A public hospital supply service moves palletised goods through its depots by day and night, and can't staff the night runs. It is tendering for driverless low-lift pallet trucks. Each fetches a loaded pallet from the floor, carries it indoors among people on foot and sets it down, with no one aboard. The service's own fitters keep the trucks for eight years, so wear parts must be replaceable with hand tools and bought on the open market.

The maker builds 200 a year. It is a medium-sized industrial truck works with fabrication, machining, painting and assembly. Its suppliers cover castings, forgings, plastics, rubber, gears, hydraulics and electronics.

| Need | Target or limit |
|---|---|
| Payload | 1,500 kg, centred 600 mm from the pallet's near face |
| Pallet | 1,200 x 800 mm, entered from the short side; openings 100 high and 227.5 wide, each side of a 145 block |
| Pallet's clearance when carried | at least 80 mm, reached within 5 s |
| Load height with pallet | up to 1,800 mm; navigation must see over it |
| Push from a leaning load | 1,000 N at 1,900 mm above the floor |
| Speed | at least 1 m/s laden |
| Length, width, height | 1,800, 1,000, 2,400 mm at most |
| Turning radius | 1,600 mm at most |
| Own mass | 350 kg at most |
| Floor | level concrete, steps up to 5 mm, 5 to 40 °C |
| Supply | 48 V battery, 2,200 W installed |
| Duty | 20 full pallets an hour over 50 m; 4 h between charges |
| Charging | unattended; 10 to 80 % within 1.5 h |
| Life | 800,000 full lifts |
| Safety | ISO 3691-4 |
| Works cost | €14,000, with little dedicated tooling |

# The design

Positions run along the truck from the rear face of the body's back wall, toward the fork tips.

## Design decisions

**1. Put wheels under the load.** The payload's centre lies 730 mm behind the wall. Forks that overhang an axle at the wall would need 1,500 × 0.73 = 1,095 kg·m of balance. A 350 kg truck centred 0.3 m ahead gives 105. So the fork tips get load rollers. With the forks up, the wheelbase is 1,173 mm. The rollers carry 1,500 × 836 / 1,173 = 1,069 kg, or 5.2 kN a fork. The drive wheel sees about 6 kN with its share of the truck.

**2. Steer one driven wheel.** Two driven wheels with differential steering would turn the truck about their own axle and drag the fixed rollers sideways. One central steered wheel turns it about the roller line. At 90 degrees of steering and with the forks down, the bumper's corner sweeps 1.44 m. The wheel is used to ±110 degrees, and pins stop it at ±115.

**3. Keep the traction motor beside and inside the wheel.** An upright motor would stand where the electronics tray lies and block the cable way through the steering axis. A bought wheel drive contains the motor, 27.43:1 reducer, brake and encoder.
- Traction: 78 N m on a 105 mm radius gives 740 N. Rolling at 2 % of 1,800 kg takes 350 N. The peak of 235 N m stays under the reducer's 250, and its 10 kN wheel rating covers 6 kN.
- Steering on the spot: 6 kN × 0.6 × 75/4 mm is about 68 N m. A 0.64 N m motor gives 160 N m through 295:1. At the 240 N m peak its reducer carries 81 N m of its rated 100.
- In a side skid, 3.6 kN at the floor puts 0.9 kN m on the slewing bearing. Its equivalent load is about 21 kN, against a static rating of 50.9. The 25 mm yoke leg sees about 130 MPa beside its cable notch.

**4. Fit 115 mm of lift into 164 mm of height.** That is all there is between sill and lift plate with the forks down. A screw would leave 49 mm for its nut, thrust bearing and drive, which is very tight at this load. A 40 mm hydraulic cylinder fits. Payload and fork frame need about 16 kN, or nearly 20 with friction; the cylinder gives 20.7 kN at 16.5 MPa. A pack of 2.3 l/min raises it in 3.8 s. A check valve holds the load, and a burst valve in the cylinder's port holds it if the hose fails. Two 30 mm bars guide the frame.

**5. Raise the tips from the same cylinder.** A second cylinder in each fork would need hoses and level control. Instead, short links turn bell cranks as the heels rise, and rods push the roller arms down by the same 115 mm. At the start of the lift each rod carries 5.0 kN × 130/36 = 18 kN. A 25 mm rod with M16 eyes, pinned 921 mm apart, buckles above 40 kN. Right- and left-hand threads let a fitter level each fork by turning its rod.

Each arm carries one complete 80 × 93 mm pallet-truck roller, because fitters couldn't buy a core of the maker's own with a bonded tread on the open market. The arm plates stand 115 mm apart: 93 for the roller, 2 × 10.5 for spacers and 1 for play. Payload and truck put 5.5 kN, or 560 kg, on a roller rated at 700.

**6. Shape the forks around the pallet.** Each is a 170 mm wide channel of 5 mm S355, with its top at 85 mm. It has 32.5 mm to the pallet's middle block and 25 mm to the outer one. The 80 mm rollers reach the roof's underside, so the roof is open above them. Ribs of 12 mm double the side walls as far as the roller arms. The heel plate is 15 mm thick.

**7. Look over the load from an open guard.** A carried load reaches 1,900 mm; the navigation lidar's window starts at 2,123. One central mast would have to take twisting alone, so two slotted 8 mm plates form a frame with rungs and a boxed head. A 1,000 N push gives about 50 MPa at the slots.

**8. Stop before contact.** The 6 N m brake acts through the reducer as 1,570 N at the floor. That stops 1,800 kg from 1.2 m/s in about 0.83 m, before reaction time. A raised scanner and two corner lidars watch the way ahead, photocells watch ahead of the fork tips, and the bumper senses pressure. Forks first, the speed is held to 0.3 m/s.

**9. Size the supply by the shift.** Traction 1,000 W, pump 800, steering 200 and controls 200 make 2,200 W. A 48 V, 30 Ah battery holds 1,440 Wh, or 5.5 h at an estimated mean of 260 W. Nose contacts charge it at 20 A. The wheel drive's leads twist over a free length along the steering axis. Fork leads hang in tied slack loops, and bushes line their holes.

**10. Let 200 a year choose the processes.** Castings would need patterns for each large piece. Laser-cut, bent and welded plate needs only jigs. Vacuum forming gives the cover its shape from one simple tool, where an injection mould, spread over so few trucks, would weigh on the €14,000 works cost.

## Making

- **Chassis, fork frame, posts:** S355 plate, laser-cut and welded. Bearing seats and guide bores are machined after welding, because heat moves them.
- **Shell, guards, head:** DC01 sheet, laser-cut, bent or rolled, powder coated.
- **Gears, pins, cross shaft:** 42CrMo4, turned or sawn, with hobbed teeth or ground running faces.
- **Spacers:** turned S235, zinc plated.
- **Cover:** vacuum-formed ABS, routed. **Loom duct:** printed PA12.
- **Bought:** wheel drive, steering gear motor, slewing bearing, castors, load rollers, hydraulics, battery, drives, controllers, sensors, bushes and fasteners.

## Assembly and service

1. Weld, machine and coat the frames.
2. Bolt on castors, slewing bearing with ring gear, then the wheel drive.
3. Fit wall-mounted drives, gear guard, cylinder, power pack and steering gear.
4. Build the linkages into the fork frame. Join it to the chassis with guide bars, ram screw and anchor pins.
5. Fit lift guard, tray, centre panel and scanner, and lay the harness.
6. Lower the dressed guard into its slots, insert shims and bolt it.
7. Fit bumper, shell, battery and cover. Bleed the hydraulics, level the forks, zero the steering and test laden.

The cover slides forward after two screws, and comes off once its three buttons are unplugged, leaving the scanner in place. Battery and power pack then lift out, once two side screws each and their leads and hose are off. For a tyre change, the drive comes down once its leads are off and eight screws are out, while two others keep the ring gear up. A load roller is changed with the raised forks on blocks: its circlip comes off, and its axle is driven out sideways below the fork.

## Check against the brief

The model that follows still lacks the change asked for under ISO 3691-4. That holds up its release, because people could be hurt.

| Target | Verdict |
|---|---|
| Payload | To be tested; wheel loads suffice by calculation. Lift force, 20.7 kN against nearly 20, rests on an estimated friction: measure it before release. If it is higher, a 45 mm cylinder would still lift in 4.8 s, while a stronger pack would exceed 2,200 W |
| Pallet | Met: 85 mm fork top, 550 mm over both forks |
| Clearance, lift time | Met by calculation: 100 mm, 3.8 s |
| View over load | Met: 2,123 mm against 1,900 |
| Load push | To be tested; welds and bolts included |
| Speed | Met by calculation: 1.2 m/s |
| Length, width, height | Met: 1,627, 850, 2,179 mm |
| Turning radius | Met: 1.44 m |
| Own mass | To be weighed; estimate 300 kg |
| Floor steps | Missed laden from a standstill: 11 kN on the 80 mm rollers × 0.55 = 6 kN, against 2.2 kN of peak traction; to be tested in motion. Tandem rollers would still need 3 kN, so a question to the buyer: may a truck halted at a step back off and take it at a run? |
| Temperature | To be tested |
| Supply | Met: 48 V, 2,200 W |
| Pallets an hour | Not shown yet: 100 m out and back at 1.2 m/s takes 83 s of the 180 s for each; lifting, lowering and manoeuvring must be timed |
| Running time | To be tested; about 5 h expected from full, but 0.7 × 1,440 / 260 = 3.9 h after a charge from 10 to 80 %, which misses 4 h. Charging must go on to 90 %, which gives 4.4 h of running |
| Charging | 21 Ah / 20 A = 1.05 h; to be tested |
| Life | To be tested; worst weld estimated at 122 MPa, about 1.1 million lifts |
| ISO 3691-4 | Missed forks first: two narrow photocell beams leave most of the truck's width unwatched. Safety lidars in the fork tips must cover the full width of truck and load; their fit, their view past the pallet's blocks and their cost have to be worked out. The rest is to be tested |
| Wear parts | Open market met: load rollers, drive wheel, bearings and bushes are open-market parts. Changing the pressed-in bushes with hand tools isn't shown; a fitter has to try it before release |
| Works cost | Not costed; plate weldments, bought drive and formed cover serve it, but suppliers' prices and shop hours must be added up before release |

The weak spots follow from the low build. Small rollers and nine millimetres under the forks demand a good floor. During removal the tyre passes the sill by only about 1 mm. The fork frame's welds, rather than its plate, set its life.

design.py (build123d, millimetres) builds the pieces and their assembly, and ends with product, the parts list, where each made piece names the folder of its shop programs. Its other words: bodies: what moves as one, the first standing still; joins: how the copies of a body hold; joints: a tree, each at 0 in the pose drawn; stops: copies that meet at the end of a range; loops: pins that close a linkage; couples: gears, screws, belts and cables; rolls: how it runs on the floor; springs: their two ends; cables: drawn only; order: each copy with the way it comes from, and how far; show: about six seconds of the product at work; along: threaded on before the wire is fixed; carries: the load of its use; yearly: how many are made in a year; spec: the ratings, loads, sizes and flows of such a product; drives: what moves each axis; tools: tool points with their payload; unit: two parts of one bought reducer or screw. Part 1 of 5:

FILE: design.py
"""Driverless low-lift pallet truck, 1,500 kg.

x runs across the truck, y from the drive body toward the fork tips, z up. 
Pieces of the fork frame are drawn with the forks lowered, and are placed LIFT higher."""
import functools
import math

from build123d import *

# ---------------------------------------------------------------- sizes: standard parts
CLEAR = {3: 3.4, 4: 4.5, 5: 5.5, 6: 6.6, 8: 9, 10: 11}  # clearance holes
PITCH = {3: 0.5, 4: 0.7, 5: 0.8, 6: 1, 8: 1.25, 10: 1.5, 16: 2}  # coarse threads
CAP_HEAD = {3: (5.5, 2.5), 4: (7, 3), 5: (8.5, 4), 6: (10, 5), 8: (13, 6), 10: (16, 8)}  # ISO 4762: head, key
BUTTON_HEAD = {3: (5.7, 2), 4: (7.6, 2.5), 5: (9.5, 3), 6: (10.5, 4), 8: (14, 5), 10: (17.5, 6)}  # ISO 7380: head, key
SUNK_HEAD, SUNK_KEY = 2.24, {4: 2.5, 8: 5, 10: 6}  # ISO 10642: head over thread, key
CIRCLIP = {16: (1, 15.2, 3.7, 2.2), 20: (1.2, 19, 4, 2.6)}  # DIN 471: thickness, groove, lug, back
PLAY, PRESS = 0.04, 0.03  # comes off every pin and shaft that runs in a bush; is added where one is pressed in
END_PLAY = 1  # along a pin, for what bending and welding leave
SENSOR_D, SENSOR_L, SENSOR_PITCH = 12, 45, 1  # M12 x 1 barrel sensors
CLINCH_HOLE = 5.4  # M4 self-clinching nuts
PIPE_THREAD, PIPE_PITCH, NIPPLE_L, PIPE_FLATS = 13.16, 1.337, 11, 19  # G1/4 ports and nipples, ISO 228
PLUG_D, PLUG_L, PLUG_GRIP, PLUG_GAP, PLUG_ELBOW, PLUG_LEG = 15, 42, 8, 2, 24, 20  # M12 plugs, IEC 61076-2-101; an angled one turns 24 from its unit
P_CLIP_D = 16  # diameter of the cable, pipe or hose that it holds
P_CLIP_W = 12  # width of the steel band
P_CLIP_T = 0.8  # thickness of the band
P_CLIP_LINER = 1.5  # thickness of the rubber under the band
P_CLIP_BEND = 1.5  # inner radius of the upper leg's bend
P_CLIP_HOLE = 5.3  # screw hole
P_CLIP_HX = 14.5  # from the bundle's axis to the screw
P_CLIP_END = 20.5  # from the bundle's axis to the legs' end
P_CLIP_RUN = 7.0  # straight rubber on the lower leg
P_CLIP_ARC = 294  # how far the rubber goes round the loop
P_CLIP_WIDE = 14.4  # width over the rubber
CLIP_RISE, CLIP_LEGS_T = P_CLIP_T + P_CLIP_LINER + P_CLIP_D / 2, 2 * P_CLIP_T + 0.2  # of the bundle's axis and of the screw's head over the face
CABLE_HOLE, LEAD_D, TIE_BASE, TIE_RISE = 22, 4, 19, 2.5  # hole for a cable bush; a sensor's lead, its tie base, and its gap to the wall

# ---------------------------------------------------------------- sizes: chassis
BASE_Z, BASE_T = 38, 20
BASE_TOP = BASE_Z + BASE_T
WALL_T = 15  # the back wall's rear face is y = 0
BASE_X, BUMPER_T, BUMPER_Z, BUMPER_LIP = 405, 20, (34, 66), 6
BASE_RIM = [(-BASE_X, -WALL_T), (-BASE_X, -250, 80), (-120, -272, 900), (120, -272, 900), (BASE_X, -250, 80), (BASE_X, -WALL_T)]
STEER_Y, WHEEL_WELL_R = -106, 113
WALL_Z, WALL_STEP_Z = 22, 285
WALL_OPENING = (146, 254)  # width, top: wheel and ring gear swing through it. It is open below, so that the tread meets no edge
CRANK_SLOT = (54, 80, 184)
HALF_GEAR_GUARD, GEAR_GUARD_T, GEAR_GUARD_Z = [(38, 9.5, 3), (54, 0, 3), (88, 0)], 2, (46, 334)
GEAR_GUARD_WAIST = (66, 180)  # half width between the sill ribs, up to
HOSE_WAY_X, HOSE_WAY_Z = (30, 92), (172, 212)  # cut from gear guard and back wall
GEAR_GUARD_SCREWS = [(x, z) for x in (-76, 76) for z in (272, 322)]
WEB_X, WEB_T, WEB_FRONT = 118, 10, -102
DECK_Z, DECK_T, SPOT_DEPTH = 268, 15, 2  # the seats under the deck are spot faced after welding
DECK_TOP, DECK_FACE = DECK_Z + DECK_T, DECK_Z + SPOT_DEPTH
SIDE_X, SIDE_T, SIDE_FRONT, SIDE_TOP = 320, 8, -160, 288
BAY_SCREWS = [(-145, 198), (-145, 234)]  # hold the battery and the power pack to the side walls, ahead of the posts
BAY_THREAD_L, BAY_ACCESS = 14, 20
REST_T, REST_Y = 5, (-154, -110)  # carry the cover beside its stop buttons
SHELL_SCREWS = [(-145, 85), (-145, 262)]
GUARD_INLET, GUARD_INLET_D, LIDAR_INLET = (-40, 264), 30, (-38, 140)  # cable ways into the body; the head's leads pass with their plugs on
CASTOR_X, CASTOR_Y, CASTOR_H, CASTOR_D, CASTOR_W, CASTOR_TRAIL = 248, -124, 115, 75, 32, 25
CASTOR_PIVOT, CASTOR_STOP, CASTOR_SWING = (-20, 55), (-8, 78), (-6, 12)  # the swing arm lets the wheel down by 4 and up by 10
CASTOR_SPRING_Y, CASTOR_SPRING_Z, CASTOR_SPRING_L, CASTOR_SPRING_D, CASTOR_WIRE = -44, 27, 45, 25, 4  # 59 long when free, 47 N/mm
CASTOR_PLATE, CASTOR_PLATE_T, CASTOR_GRID = (100, 85), 7, [(a, b) for a in (-40, 40) for b in (-30, 30)]  # EN 12532 top plate
CASTOR_SCREWS = [(CASTOR_X + a, CASTOR_Y + b) for a, b in CASTOR_GRID]
CASTOR_WELL_R, SHELF_T, BAY_FRONT, BAY_BACK = 69, 10, -186, -68  # the links swing 8 behind the bays
SHELF_TOP = CASTOR_H + SHELF_T
POST_X, POST_T, POST_FRONT, POST_BACK = 358, 8, -130, -4
FOOT_T, FOOT_TOP, POST_SHIM_T = 10, 320, 2  # the guard is let down over its feet before the shims go in
FOOT_X = POST_X - POST_SHIM_T - FOOT_T
TONGUE_Y, TONGUE_L, TONGUE_SLOT_W = (-112, -82), 14, 15  # each post stands on the base plate, with a tongue in a slot
POST_BOLTS = [(y, z) for y in (-110, -40) for z in (215, 298)]

# ---------------------------------------------------------------- sizes: drive and steering
WHEEL_D, WHEEL_W, RIM_D, RIM_BORE, WHEEL_WEB, WHEEL_DISH = 210, 75, 166, 150, 12, 62
AXLE_Z = WHEEL_D / 2
HUB_PILOT, HUB_PCD, HUB_SCREWS, HUB_THREAD = 70, 108, 6, 8
TRACTION_RATIO = 27.43
LEG_X, LEG_T, LEG_R, LEG_BORE, LEG_PCD, LEG_SCREWS = 42, 25, 72, 96, 118, 6
YOKE_Z, YOKE_T, YOKE_BLANK_T, YOKE_D, YOKE_CABLE_WAY, YOKE_WINDOW_X = 216, 12, 15, 168, 32, 72  # the top is faced after welding
YOKE_DOWEL_D, YOKE_DOWEL_L, YOKE_DOWEL_R, YOKE_DOWEL_ANGLES = 6, 24, 87, (30, 200)
YOKE_SLOT_L = 7  # the first dowel locates the yoke in a hole, the second clocks it in a slot that points at the first
STEER_STOP = 115  # where the ring gear's peg meets a pin in the deck; the controller stops 5 degrees short of it
PEG_D, PEG_R, PEG_ANGLE, PEG_L, STOP_PIN_L = 12, 95, 270, 35, 32
MODULE, RING_TEETH, PINION_TEETH, BACKLASH = 2, 109, 37, 0.12  # with the 100:1 reducer, 295:1 in all
RING_Z, RING_T, RING_BORE, RING_RECESS = YOKE_Z + YOKE_T, 17, 134, 2
SLEW_D, SLEW_OD, SLEW_B, SLEW_PITCH, SLEW_ROLLER = 80, 165, 22, 124, 8.8  # bolted crossed roller bearing 80 x 165 x 22
SLEW_N, SLEW_PCI, SLEW_PCO, SLEW_HEAD, SLEW_SINK = 10, 97, 148, 9.5, 5.4
SLEW_Z = RING_Z + RING_T - RING_RECESS
SEAT_T, SEAT_D, SEAT_BORE, SEAT_SPIGOT = DECK_FACE - SLEW_Z - SLEW_B, 114, 70, 4
PINION_ANGLE, PINION_T, PINION_L, PINION_HUB_D, PINION_BORE, PINION_Z = -20, 19, 34, 42, 22, RING_Z - 1
KEY_W, KEY_L, KEY_SHAFT, KEY_HUB = 6, 32, 3.5, 2.8  # DIN 6885 B 6 x 6 x 32
MOTOR_PLATE_Z, MOTOR_PLATE_T, MOTOR_PILOT, MOTOR_PCD, REDUCER_D = 212, 8, 68, 80, 90
SPACER_EDGE, SPACER_D, SPACER_L, SPACER_R, SPACER_ANGLES = 0.3, 18, DECK_FACE - MOTOR_PLATE_Z - MOTOR_PLATE_T, 55, (-95, 0, 80)
SPACER_SEAT, SPACER_SPIGOT, SPACER_THREAD_L, SPACER_BOLT_L = 12, 3, 18, 20  # spigots in bored holes of deck and motor plate set the gears' centres
SEAT_SPOT, SPACER_SPOT, RING_SCREW_WAY = SEAT_D + 4, SPACER_D + 0.5, 10  # the last lets the ring gear's screws and their driver through the deck
STEER_SOCKET_Z, STEER_SOCKET_ANGLE, STEER_SOCKET_R, STEER_SOCKET_D = -120, 80, 42, 17  # an M17 socket, whose plug lies under the castor shelf
STEER_PLUG_D, STEER_PLUG_L, STEER_PLUG_GRIP = 21, 50, 10
# The wheel drive's loom: three phases, encoder and brake, as (across, outward, diameter) in its clips. It runs up the leg, through a duct and up the steering axis to the back wall.
LOOM = [(-3.5, -3, 6), (2.6, -3, 6), (-0.5, 2.3, 6), (5.1, 2, 5), (-5.6, 1.7, 4)]
LOOM_X, LOOM_KNEE_Z, LOOM_SLOPE, LOOM_Z = LEG_X + LEG_T + CLIP_RISE, 194, 40, 320
YOKE_CLIP_Z, WALL_CLIP_X, CLIP_THREAD_L = 178, -122, 10
DUCT_BORE, DUCT_T, DUCT_TOP, DUCT_EAR_T, DUCT_SCREWS = (20, 17), 2, 232, 3, [(-22, 200), (22, 200)]

# ---------------------------------------------------------------- sizes: lift, forks and linkage
LIFT = 115
RAM_Y, BORE, BARREL_D, ROD_D, BARREL_L, BARREL_BASE, PISTON_L = 37, 40, 50, 25, 162, 18, 15
RAM_HOLE = 12
PORT_X, PORT_Z, BURST_VALVE_L = 44, 40, 16  # the cylinder's port
HOSE_D, HOSE_END_L, HOSE_NUT_GAP, HOSE_Y, HOSE_Z, HOSE_HOLE = 11, 40, 2, -55, 202, 30  # the hose leaves the pack in line with its clamp in the web
SILL_X, SILL_Y, SILL_T = 140, 70, 20
SILL_TOP = WALL_Z + SILL_T
RIB_X, RIB_T, RIB_TOP = 68, 10, 170
GUIDE_X, GUIDE_D, GUIDE_TUBE_D, GUIDE_BUSH_D, GUIDE_BUSH_L = 105, 30, 50, 34, 30
GUIDE_LUG_Z, GUIDE_LUG_T, GUIDE_LUG_R, GUIDE_PIN_D = 342, 12, 27, 5
GUIDE_L, GUIDE_PIN_Z = GUIDE_LUG_Z + GUIDE_LUG_T - WALL_Z, GUIDE_LUG_Z + GUIDE_LUG_T / 2
HEEL_Y, HEEL_T, HEEL_Z, HOOD_Z, HOOD_T, HOOD_FRONT = 115, 15, 22, 206, 15, 6
HEEL_FRONT, HEEL_TOP = HEEL_Y - HEEL_T, HOOD_Z + HOOD_T + 8
GUIDE_TUBE_L, GUIDE_WEB_T, GUIDE_WEB_Z, HOOD_SIDE_T = HOOD_Z - SILL_TOP, 12, 116, 10
GUSSET_X, GUSSET_T, GUSSET_TOP = 103, 15, 90  # in line with the fork's inner wall and rib
PALLET_STOP_T, PALLET_STOP_Z = 15, (30, 70)
PALLET_Y = HEEL_Y + PALLET_STOP_T
FORK_X, FORK_W, FORK_L, FORK_T, FORK_TOP, FORK_BEND = 190, 170, 1220, 5, 85, 10  # 550 across, for a 1,200 x 800 pallet
HEEL_X, FORK_TIP = FORK_X + FORK_W / 2, HEEL_Y + FORK_L
# The lift guard shuts in lift plate, guide lugs and cranks. Its gap to the fork frame takes no finger (ISO 13857), and the heel plate never drops out of it.
LIFT_GUARD_GAP, LIFT_GUARD_T, LIFT_GUARD_Z, LIFT_GUARD_FRONT = 4, 2, (60, GUIDE_LUG_Z + GUIDE_LUG_T + 1), 6
LIFT_GUARD_X, LIFT_GUARD_Y, LIFT_GUARD_EDGE = HEEL_X + LIFT_GUARD_GAP, HEEL_Y + LIFT_GUARD_GAP, FORK_TOP + LIFT + 25
LIFT_GUARD_FLANGE, LIFT_GUARD_SCREWS = (24, 100, 338), [(s * (LIFT_GUARD_X + 14), z) for s in (-1, 1) for z in (125, 305)]  # width, from, to
NOSE_Y, NOSE_Z, NOSE_HALF, NOSE_R, PHOTOCELL_Z = 1190, 50, 52, 40, 64
SHAFT, SHAFT_D, SHAFT_L = (78, 82), 25, 480  # cross shaft: y and z
CHEEK_GAP, CHEEK_T, SHAFT_BUSH_D, SHAFT_BUSH_L, SHAFT_FLANGE_D, SHAFT_FLANGE_T = 60, 12, 28, 10, 35, 1.5
CRANK_HUB_D, CRANK_HUB_L, CROSS_PIN_D = 40, 55.5, 8
ROCKER_L, LEVER_L, CRANK_ANGLE = 120, 38, 84  # bell crank: long arm, short arm, the angle between them
ANCHOR, LINK_L, LINK_R = (-40, 78), 60, 16  # the link ties the long arm to the chassis
ANCHOR_HOLE, ANCHOR_HEAD_D, ANCHOR_HEAD_T, ANCHOR_PIN_L, PULLER_L = 16.25, 38, 4, 44, 12  # the lugs are drilled loose and welded on a jig's pin
KEEPER_R, KEEPER_ANGLE, ANCHOR_WAY = 13.5, 120, 21  # the screw through an anchor pin's head; half of the opening through which the pin goes in
PIVOT, ARM_L, ARM_ANGLE = (990, 30), 130, 104  # roller arm: pivot, length, angle to its lever
BOSS_D, BOSS_T, PIVOT_PIN_L, BOSS_PIN_D = 30, 10, FORK_W - 1, 5  # the pivot pin ends inside the fork's walls, so that nothing hooks a pallet
BOSS_X = FORK_W / 2 - FORK_T - BOSS_T / 2
CLEVIS_GAP, CLEVIS_T, EYE_W, EYE_R = 21, 10, 20, 15
CLEVIS_X = CLEVIS_GAP / 2 + CLEVIS_T
PIN_D, PIN_BUSH_D, PIN_HEAD_D, PIN_HEAD_T, PIN_END = 16, 18, 21, 3, 2.5
EYE_THREAD, EYE_L, EYE_THREAD_L, EYE_NECK, LOCK_NUT_T = 16, 90, 42, 55, 8
PUSH_ROD_D, PUSH_ROD_TAP, ROD_FLATS, ROD_FLAT_Z = 25, 35, 22, (60, 90)  # a right-hand and a left-hand eye: turning the rod levels the fork
AXLE_D, AXLE_HEAD_D, ARM_TUBE_D, ARM_TUBE_L, ARM_BUSH_D, ARM_BUSH_L = 20, 24, 40, 2 * BOSS_X - BOSS_T - END_PLAY, 23, 25
ROLLER_D, ROLLER_W, ROLLER_CORE_D, ROLLER_BORE = 80, 93, 58, 40  # a pallet truck's load roller, bought complete
BEARING_D, BEARING_W, SIDE_SPACER_L = 47, 14, 10.5  # its 6204 bearings, and the spacers beside it
ARM_X, ARM_T = ROLLER_W / 2 + SIDE_SPACER_L + END_PLAY / 2, 12
LIMIT_SWITCHES = [(-158, HOOD_Z + HOOD_T / 2 + rise) for rise in (0, LIFT)]
PALLET_SWITCH, PALLET_CAMERA_Z, PALLET_CAMERA_SCREW = (-52, 104), 185, 47  # the switch faces a carried pallet's deck, under the lift guard's edge
FORK_CABLE, FORK_CABLE_HOLE, FORK_INLET, BUMPER_INLET = (138, 38), 16, (140, 90), (300, 80)  # the fork's lead passes below the load's way from cheek to fork
COVER_THREAD_L, SHELF_THREAD_L = 12, 10
HEEL_TIE, WALL_TIE_Z, FORK_TIE_X, FORK_TIE_Y, TIP_TIES = (138, 123), 170, 56, (300, 600, 880), [(1045, 60), (1165, 60)]  # where leads are tied
GUSSET_TIE = (-110, 103)
FORK_RIB_T, FORK_RIB_TOP, FORK_RIB_END = 12, 68, 955
ROOF_RELIEF, ROD_WINDOW = 35, (24, 830, 1030)  # the relief eases the ends of the roof's weld. Half width, from, to: rod and lock nut rise into the window

# ---------------------------------------------------------------- sizes: shell, cover and low sensors
SHELL_X, SHELL_T, SHELL_TOP, SHELL_NOSE, SHELL_FLAT, SHELL_CORNER_Y = 330, 2, 297, -226, 110, -198
SHELL_PATH = [(-SHELL_X, -WALL_T), (-SHELL_X, SHELL_CORNER_Y, 38), (-SHELL_FLAT, SHELL_NOSE, 400), (SHELL_FLAT, SHELL_NOSE, 400), (SHELL_X, SHELL_CORNER_Y, 38), (SHELL_X, -WALL_T)]
FACET = math.degrees(math.atan2(SHELL_CORNER_Y - SHELL_NOSE, SHELL_X - SHELL_FLAT))
STRIP_X, STRIP_Z, STRIP_SCREW = 225, 277, 40  # blue light strips
CHARGER_Z, CHARGER_SIZE, CHARGER_SCREW, CHARGER_LEAD = 116, (148, 57), 30, -60
CHARGER_LEAD_D, CHARGER_BOOT, CHARGER_TIES = 7, (14, 22, 13), [(-150, 170), (-150, 260)]  # both leads are tied to the shell, away from the tyre
LEDGE_Z, LEDGE_T = 116, 3
LEDGE_PATH = [(415, LEDGE_Z), (276, LEDGE_Z, 3), (100, 66)]
LIDAR_X, LIDAR_Y, LIDAR_SCREW, ROOF_Z, ROOF_T = 372, -183, 20, 165, 3
COVER_Z, COVER_SHOULDER, COVER_TOP, COVER_T, COVER_LAP, COVER_BACK = 291, 349, 376, 3, 6, 4
COVER_DRAFT, COVER_EDGE, COVER_TRIM, COVER_NOTCH = 3, 6, 12, (152, 302)
CROWN_EDGE, HUMP_EDGE = 12, 6
HUMP_NOSE, HUMP_X, HUMP_SETBACK, HUMP_SWEEP, HUMP_LEAN = 26, 54, 10, 25, 14  # the keystone under the scanner: half widths of nose and top, and angles
STOP_X, STOP_Y, START_BUTTON, STOP_HOLE, START_HOLE, GLAND_HOLE = 287, -150, (290, -85), 22.5, 19.25, 12.5
COVER_SCREWS, PILLARS, SCANNER_CABLE = [(x, -WALL_T / 2) for x in (-190, 190)], [(x, y) for x in (-27, 27) for y in (-192, -157)], (0, -89)
COVER_SLOT = (34, -200, 6)  # half width, front, radius: the cover slides off forward, and the scanner stays where it was set
PANEL_Z, PANEL_T, PANEL_X, PANEL_FRONT = COVER_TOP + 1, 3, 38, -204  # the fixed panel over that slot
PANEL_TOP, PANEL_SCREWS = PANEL_Z + PANEL_T, [(x, -WALL_T / 2) for x in (-20, 20)]
MAIN_SWITCH, MAIN_SWITCH_SIZE, MAIN_SWITCH_HOLE, MAIN_SWITCH_SCREW = (0, -47), (60, 52, 42), 34, 25  # behind the scanner
SERVICE_SOCKET, SERVICE_THREAD = (-17, -109), 16
SCANNER_Y, SCANNER_Z, SCANNER_W, SCANNER_DEEP, SCANNER_H, SCANNER_TOP = -164, 455, 106, 100, 51, 547
STAND_T, STAND_Y, STAND_TOP, STAND_SHELF_T = 3, (-204, -122), 505, 15
STAND_PATH = [(18, PANEL_TOP), (SCANNER_W / 2 + STAND_T, PANEL_TOP, 3), (SCANNER_W / 2 + STAND_T, STAND_TOP)]
STAND_SCREWS = {"scanner": (-180, 487), "shelf": (-190, SCANNER_Z - STAND_SHELF_T / 2), "tie": (-194, 415)}
SCANNER_DISPLAY, SCANNER_DISPLAY_Z = (30, 9, 2), 34
SCANNER_SCREWS = [(x, SCANNER_Y + 20) for x in (-35, 35)]

# ---------------------------------------------------------------- sizes: guard and head
POST_TOP, POST_SLOT_Y, POST_SLOT_W = 1964, -88, 36
POST_SLOTS, POST_HOLES = [(400, 725), (835, 1155), (1265, 1490)], [(-84, 1557), (-84, 1660)]  # the holes take lifting shackles, the slots a tow strap
RUNG_Y, RUNG_Z, RUNG_D = -72, (780, 1210), 20
POST_STOP, POST_STOP_D, POST_STOP_PITCH = (-36, 1555), 22, 1.5
TRUNK_Y, TRUNK_W, TRUNK_H, TRUNK_Z = -22, 25, 12, (360, 1505)  # cable trunking inside each post
HEAD_FRONT, HEAD_T = -58, 3
HEAD_INSIDE = POST_BACK - HEAD_FRONT - 2 * HEAD_T
HEAD_MID = (HEAD_FRONT + POST_BACK) / 2
COLUMN_X, COLUMN_TOP, BAR_TOP, BAR_END_Z = 60, 2120, 1596, 1511
HALF_ARCH = [(POST_X, POST_TOP), (215, 2050, 750), (COLUMN_X, 2080, 3), (COLUMN_X, COLUMN_TOP, 3)]
HALF_BAR = [(127, 1536, 3), (150, 1546, 3), (285, 1546, 3), (340, BAR_END_Z)]
WINDOW_PATH = [(POST_X, BAR_TOP), (COLUMN_X, BAR_TOP, 3), (COLUMN_X, 1993, 3), (205, 1990, 600), (POST_X, 1928)]
LINING_X = 38  # a plug passes between lining and column
LINING_PATH = [(0.3, 1750), (LINING_X, 1715, 3), (LINING_X, 1668, 3), (0.3, 1668)]
BEAK_Y, BEAK_TOP, BEAK_CHIN = -152, 2050, 1990
BEAK_PATH = [(HEAD_FRONT, BEAK_TOP), (BEAK_Y, BEAK_TOP, 3), (BEAK_Y, BEAK_CHIN, 3), (-105, BEAK_CHIN, 3), (HEAD_FRONT, 1945)]
TOWER_Y, TOWER_W, TOWER_R, TOWER_SCREW, RISER_T, RING_LAMP_H = -105, 92, 22, 32, 20, 30
LAMP_BORE, TOWER_WAY = 30, 50  # the lidar's plug hangs in the status lamp, whose own lead leaves beside it
TOWER_GRID = [(a * TOWER_SCREW, b * TOWER_SCREW) for a in (-1, 1) for b in (-1, 1)]
NAV_Z, NAV_FLANGE, NAV_BASE, NAV_WINDOW = BEAK_TOP + RISER_T + RING_LAMP_H, 12, 23, 50
HATCH_Z, HATCH_OPENING, HATCH_SIZE, HATCH_T, HATCH_SCREW = (1590, 2015), (80, 50), (108, 70), 2, 47  # to the head's cables and plugs, from behind
BUTTON_HATCH, BUTTON_OPENING, BUTTON_HATCH_SIZE, BUTTON_HATCH_SCREW = (314, 1571), (54, 34), (80, 46), 34  # to the post button's plug
BAR_SCREWS = [(x, 1557) for x in (-249, 249)]  # for a name plate
BEAK_CAMERA_Z, BEAK_CAMERA_SCREW = 2025, 42
LINE_LAMP_Y, LINE_LAMP_Z, LINE_LAMP_TILT = -98, 1646, 46  # its pivot; the line falls on the floor 1.4 m ahead of the bumper
LINE_LAMP_SIZE, LINE_LENS_T, LINE_LAMP_THREAD_L, LINE_LAMP_SCREW, LINE_LAMP_INLET_Z, LAMP_BRACKET_H = (116, 42, 42), 6, 12, 35, 1616, 30
SIDE_CAMERA, SIDE_CAMERA_TILT, SIDE_CAMERA_SCREW, BRACKET_T = (-80, 1735), 13, 35, 3
SIDE_CAMERA_W, SIDE_CAMERA_H, BRACKET_SCREWS = 52, 30, [(HEAD_MID, 1712), (HEAD_MID, 1774)]

# ---------------------------------------------------------------- sizes: electrics
BATTERY = (190, BAY_BACK - BAY_FRONT, 179)  # its 78 cells stand in two layers under the protection board
PACK_X, PACK_Y, PACK_BLOCK_Z, PACK_BLOCK_T = 240, -108, 190, 38
MOUNT_H, TRAY_T = 15, 3
TRAY_Z = DECK_TOP + MOUNT_H
TRAY_TOP = TRAY_Z + TRAY_T
TRAY_MOUNTS, TRAY_HOLE = [(-105, -40), (0, -195), (169, -27), (138, -208)], 50
DRIVER_WAYS = (54, 126)  # degrees: steering brings each of the yoke's screws under one of two holes in the tray
BOARD_AT, BOARD_SIZE, BOARD_T, BOARD_STANDOFF, BOARD_THREAD_L = (-250, 304), (100, 70), 1.6, 8, 8  # upright on the back wall
BOARD_HOLES = [(a * (BOARD_SIZE[0] / 2 - 4.5), b * (BOARD_SIZE[1] / 2 - 4.5)) for a in (-1, 1) for b in (-1, 1)]
# Boxed units: centre, size, the second of two fixing holes (the first lies opposite), and their sockets on top or at the side.
# A socket with a fourth number carries an angled plug or lug whose lead leaves at that heading; the others are terminals. Plugs are drawn with their unit
TRAY_UNITS = {
    "Computer": ((-82, -114), (76, 120, 46), (0, 45), []),
    "Safety controller": ((118, -135), (152, 130, 55), (45, 45), []),
    "Contactor": ((134, -44), (56, 40, 34), (18, 0), [(-16, 12, 11, 180), (-16, -10, 11), (18, -8, 7), (2, 10, 7)]),
    "Precharge unit": ((0, -161), (28, 50, 20), (0, 16), [(6, 12, 7), (6, -8, 7)]),
    "Terminal block": ((78, -50), (52, 32, 20), (18, 0), [(a, b, 11) for b in (-7.5, 7.5) for a in (-19.5, -6.5, 6.5, 19.5)]),
    "Fuse holder": ((-82, -190), (70, 28, 24), (22, 0), [(-24, 0, 11, 180), (24, 0, 11)]),
}
# Straight plugs stand in rows on a step at a unit's left or right, from the front back: across the step, along it, height.
STEP_W, STEP_H, CONTROLLER_BEVEL = 20, 16, 14
FOUR_POLE, EIGHT_POLE, DATA_PLUG = (14, 7, 15), (14, 13, 15), (15, 15, 24)  # one and two rows at a pitch of 3.5; RJ45 or USB
PLUG_ROWS = {
    "Computer": {-1: [FOUR_POLE, *[DATA_PLUG] * 5, FOUR_POLE]},
    "Safety controller": {-1: [*[FOUR_POLE] * 3, DATA_PLUG, *[EIGHT_POLE] * 4, *[FOUR_POLE] * 2], 1: [*[FOUR_POLE] * 4, *[EIGHT_POLE] * 3, *[FOUR_POLE] * 3]},
}
# Sockets of the units on the back wall: along the unit, off the wall, diameter.
WALL_UNITS = {
    "Traction drive": ((-260, 186), (80, 160, 40), (0, 65), [*[(b, 29, 10) for b in (72, 60, 48, 34, 22)], *[(b, 10, 12) for b in (70, 54, 38, 22)]]),
    "Steering drive": ((258, 208), (84, 86, 40), (0, 30), [(34, 12, 7), (34, 28, 7), (19, 20, 12), (4, 20, 9)]),
    "Converter": ((258, 296), (84, 76, 40), (0, 26), [(22, 20, 8), (6, 20, 7), (-10, 20, 7), (-26, 20, 7), (22, 8, 8)]),  # 48 V plus, three 24 V outlets, 48 V minus
}
SOCKET_H, PLUG_RISE, PLUG_NOSE = 5, 1.3, 14  # an angled plug's lead lies 1.3 of its diameters over the unit
BOARD_SOCKETS = [(a, -28) for a in range(-35, 36, 14)] + [(a, 28) for a in (-35, -21, -7, 7, 35)]
BOARD_SERIES = ["XH", "XH", "XH", "PH", "PH", "XH", "XH", "XH", "XH", "PH", "VH"]  # of these sockets: only those of one pin-out take the same plug
JST_PITCH, JST_HEIGHT = {"PH": 2, "XH": 2.5, "VH": 3.96}, {"PH": 6, "XH": 7, "VH": 11}  # JST headers for 2, 3 and 10 A


# ---------------------------------------------------------------- geometry helpers
def polar(radius, angle, centre=(0, 0)):
    return (centre[0] + radius * math.cos(math.radians(angle)), centre[1] + radius * math.sin(math.radians(angle)))


def ring_of(diameter, count, start=0, centre=(0, 0)):
    return [polar(diameter / 2, start + 360 * k / count, centre) for k in range(count)]


def heading(a, b):
    return math.degrees(math.atan2(b[1] - a[1], b[0] - a[0]))


def mirrored(path):
    """The other half of a symmetric path, in running order."""
    return [(-p[0], *p[1:]) for p in reversed(path)]


def shortened(path, by):
    """The path with its last leg cut back, where a square end meets a plate at a slant."""
    return [*path[:-1], polar(by, heading(path[-1], path[-2]), path[-1])]


def turn_at(path, k):
    """The angle by which a path turns to the left at its corner k."""
    a, b, c = path[k - 1], path[k], path[(k + 1) % len(path)]
    return (heading(b, c) - heading(a, b) + 180) % 360 - 180


def sheet_face(path, t, far=False):
    """A face of sheet that lies to the left of the path; a third number is the inside radius of a bend."""
    out = []
    for k, p in enumerate(path):
        turn = turn_at(path, k) if 0 < k < len(path) - 1 else 0
        way = heading(path[k - 1], p) if k else heading(p, path[1])
        point = polar(t * far / math.cos(math.radians(turn / 2)), way + turn / 2 + 90, p)
        out.append((*point, p[2] + t * ((turn > 0) != far)) if len(p) > 2 else point)
    return out


def rounded_corner(path, k):
    """Start, middle and end of the arc at corner k."""
    p, turn = path[k], turn_at(path, k)
    way, half = heading(path[k - 1], p), math.radians(abs(turn) / 2)
    reach, sag = p[2] * math.tan(half), p[2] * (1 / math.cos(half) - 1)
    return polar(-reach, way, p), polar(sag, way + turn / 2 + math.copysign(90, turn), p), polar(reach, way + turn, p)


class Outline(BaseSketchObject):
    """A polygon; a corner with a third number is rounded to that radius."""

    def __init__(self, *corners, mode=Mode.ADD):
        arcs = [rounded_corner(corners, k) if len(p) > 2 else (p,) for k, p in enumerate(corners)]
        edges = []
        for arc, following in zip(arcs, arcs[1:] + arcs[:1]):
            if len(arc) == 3:
                edges.append(Edge.make_three_point_arc(*arc))
            edges.append(Edge.make_line(arc[-1], following[0]))
        face = Face(Wire(edges))
        super().__init__(face if face.normal_at().Z > 0 else -face, mode=mode)


def band(path, t, mode=Mode.ADD):
    """The section of bent sheet."""
    Outline(*sheet_face(path, t), *reversed(sheet_face(path, t, far=True)), mode=mode)


def holes(diameter, *points):
    with Locations(*points):
        Circle(diameter / 2, mode=Mode.SUBTRACT)


def window(a0, a1, b0, b1, radius):
    Outline((a0, b0, radius), (a1, b0, radius), (a1, b1, radius), (a0, b1, radius), mode=Mode.SUBTRACT)


def hull(*circles):
    """The outline round circles (x, y, radius) that are listed anticlockwise."""
    ways = [heading(a, b) - 90 + math.degrees(math.asin((a[2] - b[2]) / math.dist(a[:2], b[:2]))) for a, b in zip(circles, circles[1:] + circles[:1])]
    Outline(*[polar(c[2], way, c) for k, c in enumerate(circles) for way in (ways[k - 1], ways[k])])
    for x, y, radius in circles:
        with Locations((x, y)):
            Circle(radius)


def facing(point, way):
    """A place whose z axis points that way."""
    return Plane(origin=point, z_dir=way).location


def peg(point, way, diameter, length, mode=Mode.ADD):
    with Locations(facing(point, way)):
        Cylinder(diameter / 2, length, align=(Align.CENTER, Align.CENTER, Align.MIN), mode=mode)


def bore(point, way, diameter, depth):
    peg(point, way, diameter, depth, Mode.SUBTRACT)


def drilled_blind(point, way, diameter, depth):
    """A blind tapped hole: the thread, then the tap drill's run-out and point."""
    core = diameter - PITCH[diameter]
    bore(point, way, diameter, depth)
    bore(point, way, core, depth + 3 * PITCH[diameter])
    with Locations(facing(Vector(point) + Vector(way) * (depth + 3 * PITCH[diameter]), way)):
        Cone(core / 2, 0, 0.3 * core, align=(Align.CENTER, Align.CENTER, Align.MIN), mode=Mode.SUBTRACT)


def countersunk(point, way, thread):
    """A hole for an ISO 10642 screw whose head lies flush at the point, on the side that the way points to."""
    with Locations(facing(point, way)):
        CounterSinkHole(CLEAR[thread] / 2, SUNK_HEAD * thread / 2, depth=30, counter_sink_angle=90)


def turned(*profile):
    """A round piece about z from its half section, as (diameter, z)."""
    with BuildPart() as piece:
        with BuildSketch(Plane.XZ):
            Outline(*[(p[0] / 2, *p[1:]) for p in profile])
        revolve(axis=Axis.Z)
    return piece.part


def sleeve(outside, inside, length, edge=0.5, lead_in=True):
    """The half section of a sleeve with broken edges."""
    end = [*([(inside, edge), (inside + 2 * edge, 0)] if lead_in else [(inside, 0)]), (outside - 2 * edge, 0), (outside, edge)]
    return end + [(d, length - z) for d, z in reversed(end)]


def crossing(a, ra, b, rb):
    """Where two circles cross, to the right of the line from a to b."""
    d = math.dist(a, b)
    return polar(ra, heading(a, b) - math.degrees(math.acos((d * d + ra * ra - rb * rb) / (2 * d * ra))), a)


X, Y, Z, NX, NY, NZ = (1, 0, 0), (0, 1, 0), (0, 0, 1), (-1, 0, 0), (0, -1, 0), (0, 0, -1)
SIDES = (-1, 1)  # left and right as seen from the front
ON_BASE = (Align.CENTER, Align.CENTER, Align.MIN)

# ---------------------------------------------------------------- places worked out from the sizes
STEER_AXIS = (0, STEER_Y)
PINION_AT = polar(MODULE * (RING_TEETH + PINION_TEETH) / 2, PINION_ANGLE, STEER_AXIS)
PINION_PHASE = PINION_ANGLE + 180 + (PINION_ANGLE * RING_TEETH + 180) / PINION_TEETH  # a gap of the pinion takes a tooth of the ring
SPACER_RING = [polar(SPACER_R, PINION_ANGLE + a) for a in SPACER_ANGLES]
SPACERS = [(PINION_AT[0] + a, PINION_AT[1] + b) for a, b in SPACER_RING]
RING_SCREWS, SLEW_SCREWS = ring_of(SLEW_PCO, SLEW_N, 180 / SLEW_N), ring_of(SLEW_PCI, SLEW_N)
GEAR_SCREWS = [p for p in RING_SCREWS if abs(p[0]) < 1]  # these two keep the ring gear up while the wheel drive is out
YOKE_SCREWS = [p for p in RING_SCREWS if p not in GEAR_SCREWS]
YOKE_DOWELS, PEG = [polar(YOKE_DOWEL_R, a) for a in YOKE_DOWEL_ANGLES], polar(PEG_R, PEG_ANGLE)
STOP_PINS = [polar(PEG_R, PEG_ANGLE + s * (STEER_STOP + 2 * math.degrees(math.asin(PEG_D / 2 / PEG_R))), STEER_AXIS) for s in SIDES]
KEEPER = polar(KEEPER_R, KEEPER_ANGLE, ANCHOR)
MOTOR_SCREWS, LEG_HOLES, HUB_HOLES = ring_of(MOTOR_PCD, 4, PINION_ANGLE + 45), ring_of(LEG_PCD, LEG_SCREWS), ring_of(HUB_PCD, HUB_SCREWS)
SHAFT_UP, PIVOT_UP = (SHAFT[0], SHAFT[1] + LIFT), (PIVOT[0], PIVOT[1] + LIFT)
ROCKER_PIN = crossing(SHAFT_UP, ROCKER_L, ANCHOR, LINK_L)
CRANK_TURN = heading(SHAFT_UP, ROCKER_PIN)
ARM_TURN = -math.degrees(math.asin((PIVOT_UP[1] - ROLLER_D / 2) / ARM_L))
HEEL_PIN, TIP_PIN = polar(LEVER_L, CRANK_TURN + CRANK_ANGLE, SHAFT_UP), polar(LEVER_L, ARM_TURN + ARM_ANGLE, PIVOT_UP)
ROLLER_AXLE = polar(ARM_L, ARM_TURN, PIVOT_UP)
ROD_TURN, ROD_SPAN = heading(HEEL_PIN, TIP_PIN), math.dist(HEEL_PIN, TIP_PIN)
PUSH_ROD_L = round(ROD_SPAN - 2 * (EYE_NECK + LOCK_NUT_T))  # the eyes' threads take up the rest
ROD_START = (ROD_SPAN - PUSH_ROD_L) / 2
ARCH_PATH, BAR_PATH = HALF_ARCH + mirrored(HALF_ARCH), mirrored(HALF_BAR) + HALF_BAR
WINDOW_STRIP_PATH, BEAK_STRIP_PATH = shortened(WINDOW_PATH, 1.3), shortened(BEAK_PATH, 3.2)
WALL_INLETS = [(s * FORK_INLET[0], FORK_INLET[1]) for s in SIDES] + [BUMPER_INLET]
GEAR_GUARD_PATH = mirrored(HALF_GEAR_GUARD) + HALF_GEAR_GUARD
HATCH_SCREWS = [(s * HATCH_SCREW, z) for z in HATCH_Z for s in SIDES] + [(BUTTON_HATCH[0] + s * BUTTON_HATCH_SCREW, BUTTON_HATCH[1]) for s in SIDES]
LAMP_EAR_X, LAMP_EAR_Y = LINE_LAMP_SIZE[0] / 2 + BRACKET_T, LINE_LAMP_Y - LAMP_BRACKET_H / 2
LAMP_BRACKET_PATH = [(LAMP_EAR_X, LAMP_EAR_Y), (LAMP_EAR_X, HEAD_FRONT, 3), (-LAMP_EAR_X, HEAD_FRONT, 3), (-LAMP_EAR_X, LAMP_EAR_Y)]
ANCHOR_ARCH = [(ANCHOR[0] - ANCHOR_WAY, BASE_TOP), *[(ANCHOR[0] + s * ANCHOR_WAY, ANCHOR[1] + ANCHOR_WAY, 16) for s in SIDES], (ANCHOR[0] + ANCHOR_WAY, BASE_TOP)]
FORK_PATH = [(FORK_W / 2, 0), (FORK_W / 2, FORK_TOP, FORK_BEND), (-FORK_W / 2, FORK_TOP, FORK_BEND), (-FORK_W / 2, 0)]
HALF_NOSE = [(FORK_W / 2, NOSE_Y + 1.2), (NOSE_HALF, FORK_TIP, NOSE_R)]
NOSE_PATH = HALF_NOSE + mirrored(HALF_NOSE)
SIDE_CAMERA_SCREWS = [polar(s * SIDE_CAMERA_SCREW, 90 + SIDE_CAMERA_TILT, SIDE_CAMERA) for s in SIDES]
CAMERA_WAY = polar(SIDE_CAMERA_W / 2 + PLUG_ELBOW, SIDE_CAMERA_TILT, SIDE_CAMERA)
HALF_LIFT_GUARD = [(LIFT_GUARD_X, LIFT_GUARD_Y, 3), (LIFT_GUARD_X, 0, 3), (LIFT_GUARD_X + LIFT_GUARD_FLANGE[0], 0)]
LIFT_GUARD_PATH = mirrored(HALF_LIFT_GUARD) + HALF_LIFT_GUARD
YOKE_CLIP_SCREW, WALL_CLIP_SCREW = (P_CLIP_HX, YOKE_CLIP_Z), (WALL_CLIP_X, LOOM_Z + P_CLIP_HX)
BOARD_POSTS = [(BOARD_AT[0] + a, BOARD_AT[1] + b) for a, b in BOARD_HOLES]
LIDAR_SCREWS = [(LIDAR_X + s * LIDAR_SCREW, LIDAR_Y) for s in SIDES]


def facet_place(x, z):
    """A place on one of the shell's slanted faces: z points out of the sheet, y up."""
    y = SHELL_NOSE + (abs(x) - SHELL_FLAT) * math.tan(math.radians(FACET))
    return Pos(x, y, z) * Rot(0, 0, math.copysign(FACET, x)) * Rot(90, 0, 0)


def strip_place(side):
    return facet_place(side * STRIP_X, STRIP_Z)


def fixings(unit):
    (a, b), _, (da, db), _ = unit
    return [(a + s * da, b + s * db) for s in SIDES]


def plugs_of(name):
    """The plugs on a unit's steps, evenly spaced, as (x, y, size)."""
    (width, depth, _), found = TRAY_UNITS[name][1], []
    for side, row in PLUG_ROWS.get(name, {}).items():
        gap, y = (depth - sum(plug[1] for plug in row)) / (len(row) + 1), -depth / 2
        for plug in row:
            found.append((side * (width - STEP_W) / 2, y + gap + plug[1] / 2, plug))
            y += gap + plug[1]
    return found


# ---------------------------------------------------------------- chassis: a weldment of laser-cut plate
def make_base_plate():
    with BuildPart() as plate:
        with BuildSketch():
            Outline(*BASE_RIM)
            holes(2 * WHEEL_WELL_R, STEER_AXIS)
            holes(2 * CASTOR_WELL_R, *[(s * CASTOR_X, CASTOR_Y) for s in SIDES])
            for s in SIDES:  # an ear under each post, and the slot for its tongue
                with Locations((s * (FOOT_X + 14), -WALL_T)):
                    Rectangle(28, 2 * WALL_T)
                with Locations((s * (POST_X - 1 + TONGUE_SLOT_W / 2), sum(TONGUE_Y) / 2)):
                    Rectangle(TONGUE_SLOT_W, TONGUE_Y[1] - TONGUE_Y[0] + 0.6, mode=Mode.SUBTRACT)
        extrude(amount=BASE_T)
    return plate.part


def make_back_wall():
    edge, inner, under, tab = FOOT_X, SIDE_X + 4, COVER_TOP - COVER_T, COVER_SLOT[0] - 2
    half = [(edge, WALL_Z, 5), (edge, WALL_STEP_Z), (inner, WALL_STEP_Z), (inner, 342, 8), (250, 342, 8), (222, under, 8), (tab, under), (tab, PANEL_Z)]
    with BuildPart() as wall:
        with BuildSketch(Plane.XZ):
            Outline(*half, *mirrored(half))
            window(-WALL_OPENING[0] / 2, WALL_OPENING[0] / 2, 0, WALL_OPENING[1], 8)
            window(*HOSE_WAY_X, *HOSE_WAY_Z, 12)
            for s in SIDES:
                window(s * FORK_X - CRANK_SLOT[0] / 2, s * FORK_X + CRANK_SLOT[0] / 2, *CRANK_SLOT[1:], 6)
                window(s * FORK_X - CLEVIS_GAP / 2, s * FORK_X + CLEVIS_GAP / 2, BASE_TOP, CRANK_SLOT[2] - 20, 1)  # the link goes in through it
            holes(CABLE_HOLE, *WALL_INLETS)
            holes(4, *GEAR_GUARD_SCREWS)
            holes(5, *LIFT_GUARD_SCREWS, WALL_CLIP_SCREW)
            holes(SENSOR_D, *LIMIT_SWITCHES)
            holes(CLEAR[5], *[p for unit in WALL_UNITS.values() for p in fixings(unit)])
        extrude(amount=WALL_T)
        for x, y in COVER_SCREWS:
            drilled_blind((x, y, under), NZ, 5, COVER_THREAD_L)
        for x, y in PANEL_SCREWS:
            drilled_blind((x, y, PANEL_Z), NZ, 5, COVER_THREAD_L)
        for x, z in BOARD_POSTS:
            drilled_blind((x, -WALL_T, z), Y, 3, BOARD_THREAD_L)
    return wall.part

def make_gear_guard():  # closes the opening where wheel and ring gear swing through the back wall
    (low, high), (half, step) = GEAR_GUARD_Z, GEAR_GUARD_WAIST
    with BuildPart() as guard:
        with BuildSketch(Plane.XY.offset(low)):
            band(GEAR_GUARD_PATH, GEAR_GUARD_T)
        extrude(amount=high - low)
        with BuildSketch(Plane.XZ):
            for s in SIDES:
                Outline((s * half, 0), (s * 100, 0), (s * 100, step), (s * half, step, 4))
            x, (z0, z1) = HOSE_WAY_X[0], HOSE_WAY_Z
            Outline((x, z0, 6), (100, z0), (100, z1), (x, z1, 6))
        extrude(amount=15, both=True, mode=Mode.SUBTRACT)
        for x, z in GEAR_GUARD_SCREWS:
            bore((x, 0, z), Y, CLEAR[4], GEAR_GUARD_T)
    return guard.part


def make_web():
    with BuildPart() as web:
        with BuildSketch(Plane.YZ):
            Outline((WEB_FRONT, BASE_TOP), (-WALL_T, BASE_TOP), (-WALL_T, DECK_Z), (WEB_FRONT, DECK_Z))
            holes(HOSE_HOLE, (HOSE_Y, HOSE_Z))
        extrude(amount=WEB_T)
    return web.part


def make_deck():
    left = -WEB_X - WEB_T
    with BuildPart() as deck:
        with BuildSketch():
            Outline((left, -WALL_T), (left, -202, 8), (88, -202, 8), (102, -218, 8), (146, -216, 8), (203, -188, 8), (203, -164, 8), (178, -150, 8), (178, -WALL_T))
            holes(SLEW_D, STEER_AXIS)
            holes(CLEAR[5], *[(a, STEER_Y + b) for a, b in SLEW_SCREWS])
            holes(RING_SCREW_WAY, *[(a, STEER_Y + b) for a, b in RING_SCREWS])
            holes(SPACER_SEAT, *SPACERS)
            holes(PEG_D, *STOP_PINS)
            holes(6, *PILLARS)
            holes(4, *TRAY_MOUNTS)
            holes(22, PINION_AT)  # clears the pinion's screw
        extrude(amount=DECK_T)
        bore((*STEER_AXIS, 0), Z, SEAT_SPOT, SPOT_DEPTH)
        for x, y in SPACERS:
            bore((x, y, 0), Z, SPACER_SPOT, SPOT_DEPTH)
    return deck.part


def make_right_side_wall():
    with BuildPart() as wall:
        with BuildSketch(Plane.YZ):
            Outline((SIDE_FRONT, BASE_TOP), *ANCHOR_ARCH[:2], (-WALL_T, ANCHOR[1] + ANCHOR_WAY), (-WALL_T, SIDE_TOP), (SIDE_FRONT, SIDE_TOP, 6))
            holes(GUARD_INLET_D, GUARD_INLET)
            holes(CABLE_HOLE, LIDAR_INLET)
            holes(6, *SHELL_SCREWS)
        extrude(amount=SIDE_T)
        for y, z in BAY_SCREWS:
            countersunk((SIDE_T, y, z), X, 8)
    return wall.part


def make_right_castor_shelf():
    inner = WEB_X + WEB_T
    with BuildPart() as shelf:
        with BuildSketch():
            Outline((inner, BAY_BACK), (inner, WEB_FRONT), (174, WEB_FRONT, 10), (174, BAY_FRONT, 6), (298, BAY_FRONT, 6), (SIDE_X, SIDE_FRONT), (SIDE_X, BAY_BACK))
            holes(8, *CASTOR_SCREWS)
        extrude(amount=SHELF_T)
    return shelf.part


def make_cover_rest():
    (front, back), top = REST_Y, COVER_SHOULDER - COVER_T
    with BuildPart() as rest:
        with BuildSketch(Plane.YZ):
            Outline((front, SIDE_TOP), (back, SIDE_TOP), (back, top, 4), (front, top, 4))
        extrude(amount=REST_T)
    return rest.part


def other_hand(part):
    with BuildPart() as left:
        add(part)
        mirror(about=Plane.YZ, mode=Mode.REPLACE)
    return left.part


def make_left_side_wall():
    return other_hand(make_right_side_wall())


def make_left_castor_shelf():
    return other_hand(make_right_castor_shelf())


def make_post_foot():
    with BuildPart() as foot:
        with BuildSketch(Plane.YZ):
            Outline((POST_FRONT, BASE_TOP), *ANCHOR_ARCH, (0, BASE_TOP), (0, FOOT_TOP, 6), (POST_FRONT, FOOT_TOP, 6))
            holes(10, *POST_BOLTS)
        extrude(amount=FOOT_T)
    return foot.part


def make_post_shim():
    (front, low), (back, high) = POST_BOLTS[0], POST_BOLTS[-1]
    with BuildPart() as shim:
        with BuildSketch(Plane.YZ):
            with Locations(((front + back) / 2, (low + high) / 2)):
                RectangleRounded(back - front + 36, high - low + 36, 6)
            holes(CLEAR[10], *POST_BOLTS)
        extrude(amount=POST_SHIM_T)
    return shim.part


def make_link_lug():
    y, z = ANCHOR
    with BuildPart() as lug:
        with BuildSketch(Plane.YZ):
            Outline((y - 19, BASE_TOP), (-WALL_T, BASE_TOP), (-WALL_T, CRANK_SLOT[1] - 4), (y + 10, z + 19, 15), (y - 19, z + 19, 18))
            holes(ANCHOR_HOLE, ANCHOR)
            holes(5, KEEPER)
        extrude(amount=CLEVIS_T)
    return lug.part


def make_sill():  # carries the cylinder and the guide bars
    with BuildPart() as sill:
        with BuildSketch():
            Outline((-SILL_X, 0), (SILL_X, 0), (SILL_X, SILL_Y, 20), (-SILL_X, SILL_Y, 20))
            holes(GUIDE_D, *[(s * GUIDE_X, RAM_Y) for s in SIDES])
        extrude(amount=SILL_T)
        countersunk((0, RAM_Y, 0), NZ, 10)
    return sill.part


def make_sill_rib():
    with BuildPart() as rib:
        with BuildSketch(Plane.YZ):
            Outline((0, SILL_TOP), (SILL_Y - 6, SILL_TOP), (SILL_Y - 6, SILL_TOP + 15), (12, RIB_TOP), (0, RIB_TOP))
        extrude(amount=RIB_T)
    return rib.part


def make_guide_lug():
    far = RAM_Y + GUIDE_LUG_R
    with BuildPart() as lug:
        with BuildSketch():
            Outline((-GUIDE_LUG_R, 0), (GUIDE_LUG_R, 0), (GUIDE_LUG_R, far, 20), (-GUIDE_LUG_R, far, 20))
            holes(GUIDE_D, (0, RAM_Y))
        extrude(amount=GUIDE_LUG_T)
        bore((-GUIDE_LUG_R, RAM_Y, GUIDE_LUG_T / 2), X, GUIDE_PIN_D, 2 * GUIDE_LUG_R)
    return lug.part


def make_lift_guard():
    (low, top), (_, start, end), front, skirt = LIFT_GUARD_Z, LIFT_GUARD_FLANGE, LIFT_GUARD_FRONT, LIFT_GUARD_Y - 6
    with BuildPart() as guard:
        with BuildSketch(Plane.XY.offset(low)):
            band(LIFT_GUARD_PATH, LIFT_GUARD_T)
        extrude(amount=top - low)
        with BuildSketch(Plane.YZ):
            Outline((front, low), (skirt, low, 10), (skirt, LIFT_GUARD_EDGE), (2 * skirt, LIFT_GUARD_EDGE), (2 * skirt, top), (front, top), (front, end), (-1, end), (-1, start), (front, start))
        extrude(amount=SIDE_X, both=True, mode=Mode.INTERSECT)
        for x, z in LIFT_GUARD_SCREWS:
            bore((x, 0, z), Y, CLEAR[5], LIFT_GUARD_T)
    return guard.part


def make_lift_guard_lid():
    half, back = LIFT_GUARD_X + LIFT_GUARD_T, LIFT_GUARD_Y + LIFT_GUARD_T
    with BuildPart() as lid:
        with BuildSketch():
            Outline((-half, LIFT_GUARD_FRONT), (half, LIFT_GUARD_FRONT), (half, back, 5), (-half, back, 5))
        extrude(amount=LIFT_GUARD_T)
    return lid.part


def make_bumper_edge():
    """A pressure-sensitive rubber edge, whose channel takes the base plate's rim."""
    low, high = BUMPER_Z
    with BuildPart() as edge:
        with BuildSketch(Plane.XY.offset(low)):
            Outline(*sheet_face(BASE_RIM[::-1], BUMPER_T, far=True))
        extrude(amount=high - low)
        fillet([e for e in edge.edges().filter_by(Plane.XY) if e.center().Y < -WALL_T - 1], 12)
        with BuildSketch(Plane.XY.offset(low)):
            Outline(*sheet_face(BASE_RIM[::-1], -BUMPER_LIP, far=True))
        extrude(amount=high - low, mode=Mode.SUBTRACT)
        with BuildSketch(Plane.XY.offset(BASE_Z)):
            Outline(*BASE_RIM)
        extrude(amount=BASE_T, mode=Mode.SUBTRACT)
    return edge.part


# ---------------------------------------------------------------- castors
def make_castor_plate():
    with BuildPart() as plate:
        with BuildSketch():
            RectangleRounded(*CASTOR_PLATE, 8)
            holes(CLEAR[8], *CASTOR_GRID)
        extrude(amount=-CASTOR_PLATE_T)
        peg((0, 0, -CASTOR_PLATE_T), NZ, 46, 14 - CASTOR_PLATE_T)  # the swivel race
        peg((0, 0, -9), NZ, 14, 11.2)  # king pin
        peg((0, 0, -20.2), NZ, 22, 2)
    return plate.part


CASTOR_ARM_X, CASTOR_AXLE = CASTOR_W / 2 + 8.3, (CASTOR_TRAIL, CASTOR_D / 2)  # fork and arm are drawn over the floor


def make_castor_fork():
    """The swivelling frame, with the arm's pivot, its stop bar and the spring's lower seat."""
    top, seat, half = CASTOR_H - 14, CASTOR_SPRING_Z, CASTOR_ARM_X + 5.2
    with BuildPart() as fork:
        with BuildSketch(Plane.YZ):
            Outline((26, top), (-26, top), (-58, 40, 10), (-58, seat - 5), (-30, seat - 5), (-6, 50, 10), (26, top - 11))
        extrude(amount=half, both=True)
        with Locations((0, 0, seat)):
            Box(2 * CASTOR_ARM_X + 0.4, 200, top - 6 - seat, align=ON_BASE, mode=Mode.SUBTRACT)
        bore((0, 0, top), NZ, 14.1, 6)
        peg((-half - 3, *CASTOR_PIVOT), X, 12, 2 * half + 6)
        peg((-half, *CASTOR_STOP), X, 8, 2 * half)
        peg((0, CASTOR_SPRING_Y, seat), Z, CASTOR_SPRING_D - 2 * CASTOR_WIRE - 1, 4)
    return fork.part


def make_castor_arm():
    """Carries the wheel behind its pivot, and bears on the spring ahead of it."""
    seat, reach, way = CASTOR_SPRING_Z + CASTOR_SPRING_L, math.dist(CASTOR_PIVOT, CASTOR_STOP), heading(CASTOR_PIVOT, CASTOR_STOP)
    down, up = CASTOR_SWING
    with BuildPart() as arm:
        with BuildSketch(Plane.YZ):
            hull((*CASTOR_AXLE, 11), (*CASTOR_STOP, 13), (CASTOR_SPRING_Y - 7, seat + 3, 6), (*CASTOR_PIVOT, 12))
            holes(12.1, CASTOR_PIVOT)
            SlotArc(Edge.make_three_point_arc(*[polar(reach, way - turn, CASTOR_PIVOT) for turn in (up, 0, down)]), 8.1, mode=Mode.SUBTRACT)
        extrude(amount=CASTOR_ARM_X, both=True)
        Box(CASTOR_W + 5, 200, 400, mode=Mode.SUBTRACT)
        with Locations((0, CASTOR_SPRING_Y, seat)):
            Box(2 * CASTOR_ARM_X - 2, CASTOR_SPRING_D + 1, 6, align=ON_BASE)
        peg((0, CASTOR_SPRING_Y, seat), NZ, CASTOR_SPRING_D - 2 * CASTOR_WIRE - 1, 3)
        peg((-CASTOR_ARM_X, *CASTOR_AXLE), X, 12, 2 * CASTOR_ARM_X)
    return arm.part


def make_castor_spring():
    return make_ring(CASTOR_SPRING_D, CASTOR_SPRING_D - 2 * CASTOR_WIRE, CASTOR_SPRING_L)


def make_castor_wheel():
    r, w = 4, CASTOR_W / 2
    return turned((12.1, -w - 2.3), (24, -w - 2.3), (24, 4 - w), (56, 4 - w), (58, -w), (CASTOR_D, -w, r), (CASTOR_D, w, r), (58, w), (56, w - 4), (24, w - 4), (24, w + 2.3), (12.1, w + 2.3))


# ---------------------------------------------------------------- steered drive
# The wheel drive's pieces are drawn about z, which lies along the axle and points at the yoke's leg.
WEB_FACE = WHEEL_WEB - WHEEL_DISH  # where the wheel bears on the reducer's flange
MOTOR_FACE, MOTOR_TAIL, BRAKE_L, MOTOR_SOCKET_H = 4, LEG_X + 15, 34, 27
GEAR_RING_D, GEAR_CASE_D, GEAR_END, RACE_D, RACES = 96, 116, -34, 126, ((-2, -8), (-26, -32))  # two planetary stages inside two bearing rows


def make_traction_motor():
    with BuildPart() as motor:
        add(turned((17.1, MOTOR_FACE), (128, MOTOR_FACE), (128, 28), (140, 28), (140, LEG_X), (LEG_BORE - 0.05, LEG_X), (LEG_BORE - 0.05, MOTOR_TAIL), (17.1, MOTOR_TAIL),
                   (17.1, 36), (91, 36), (91, 10), (17.1, 10)))
        for a, b in LEG_HOLES:
            bore((a, b, LEG_X), NZ, 8, 14)
        with Locations((0, 42.5, MOTOR_TAIL)):  # angled power socket
            Box(18, 8, MOTOR_SOCKET_H, align=ON_BASE)
    return motor.part


def make_traction_rotor():
    """Magnets, shaft and the first stage's sun wheel."""
    tail = MOTOR_TAIL + BRAKE_L + 8
    return turned((0, -36), (17, -36), (17, 12), (90, 12), (90, 34), (17, 34), (17, MOTOR_TAIL), (14, MOTOR_TAIL), (14, tail), (0, tail))


def make_traction_brake():
    end = MOTOR_TAIL + BRAKE_L
    return turned((18, MOTOR_TAIL), (76, MOTOR_TAIL), (76, MOTOR_TAIL + 6), (70, MOTOR_TAIL + 6), (70, MOTOR_TAIL + 13), (76, MOTOR_TAIL + 13), (76, end, 2), (18, end))


def make_traction_encoder():
    start = MOTOR_TAIL + BRAKE_L
    return turned((14.4, start), (44, start), (44, start + 13, 2), (0, start + 13), (0, start + 9), (14.4, start + 9))


def races(play):
    """The outside of the reducer's case, from the motor outward, with a ridge for each bearing row."""
    d, race = GEAR_CASE_D + play, RACE_D + play
    return [p for near, far in RACES for p in ((d, near + play), (race, near + play), (race, far - play), (d, far - play))]
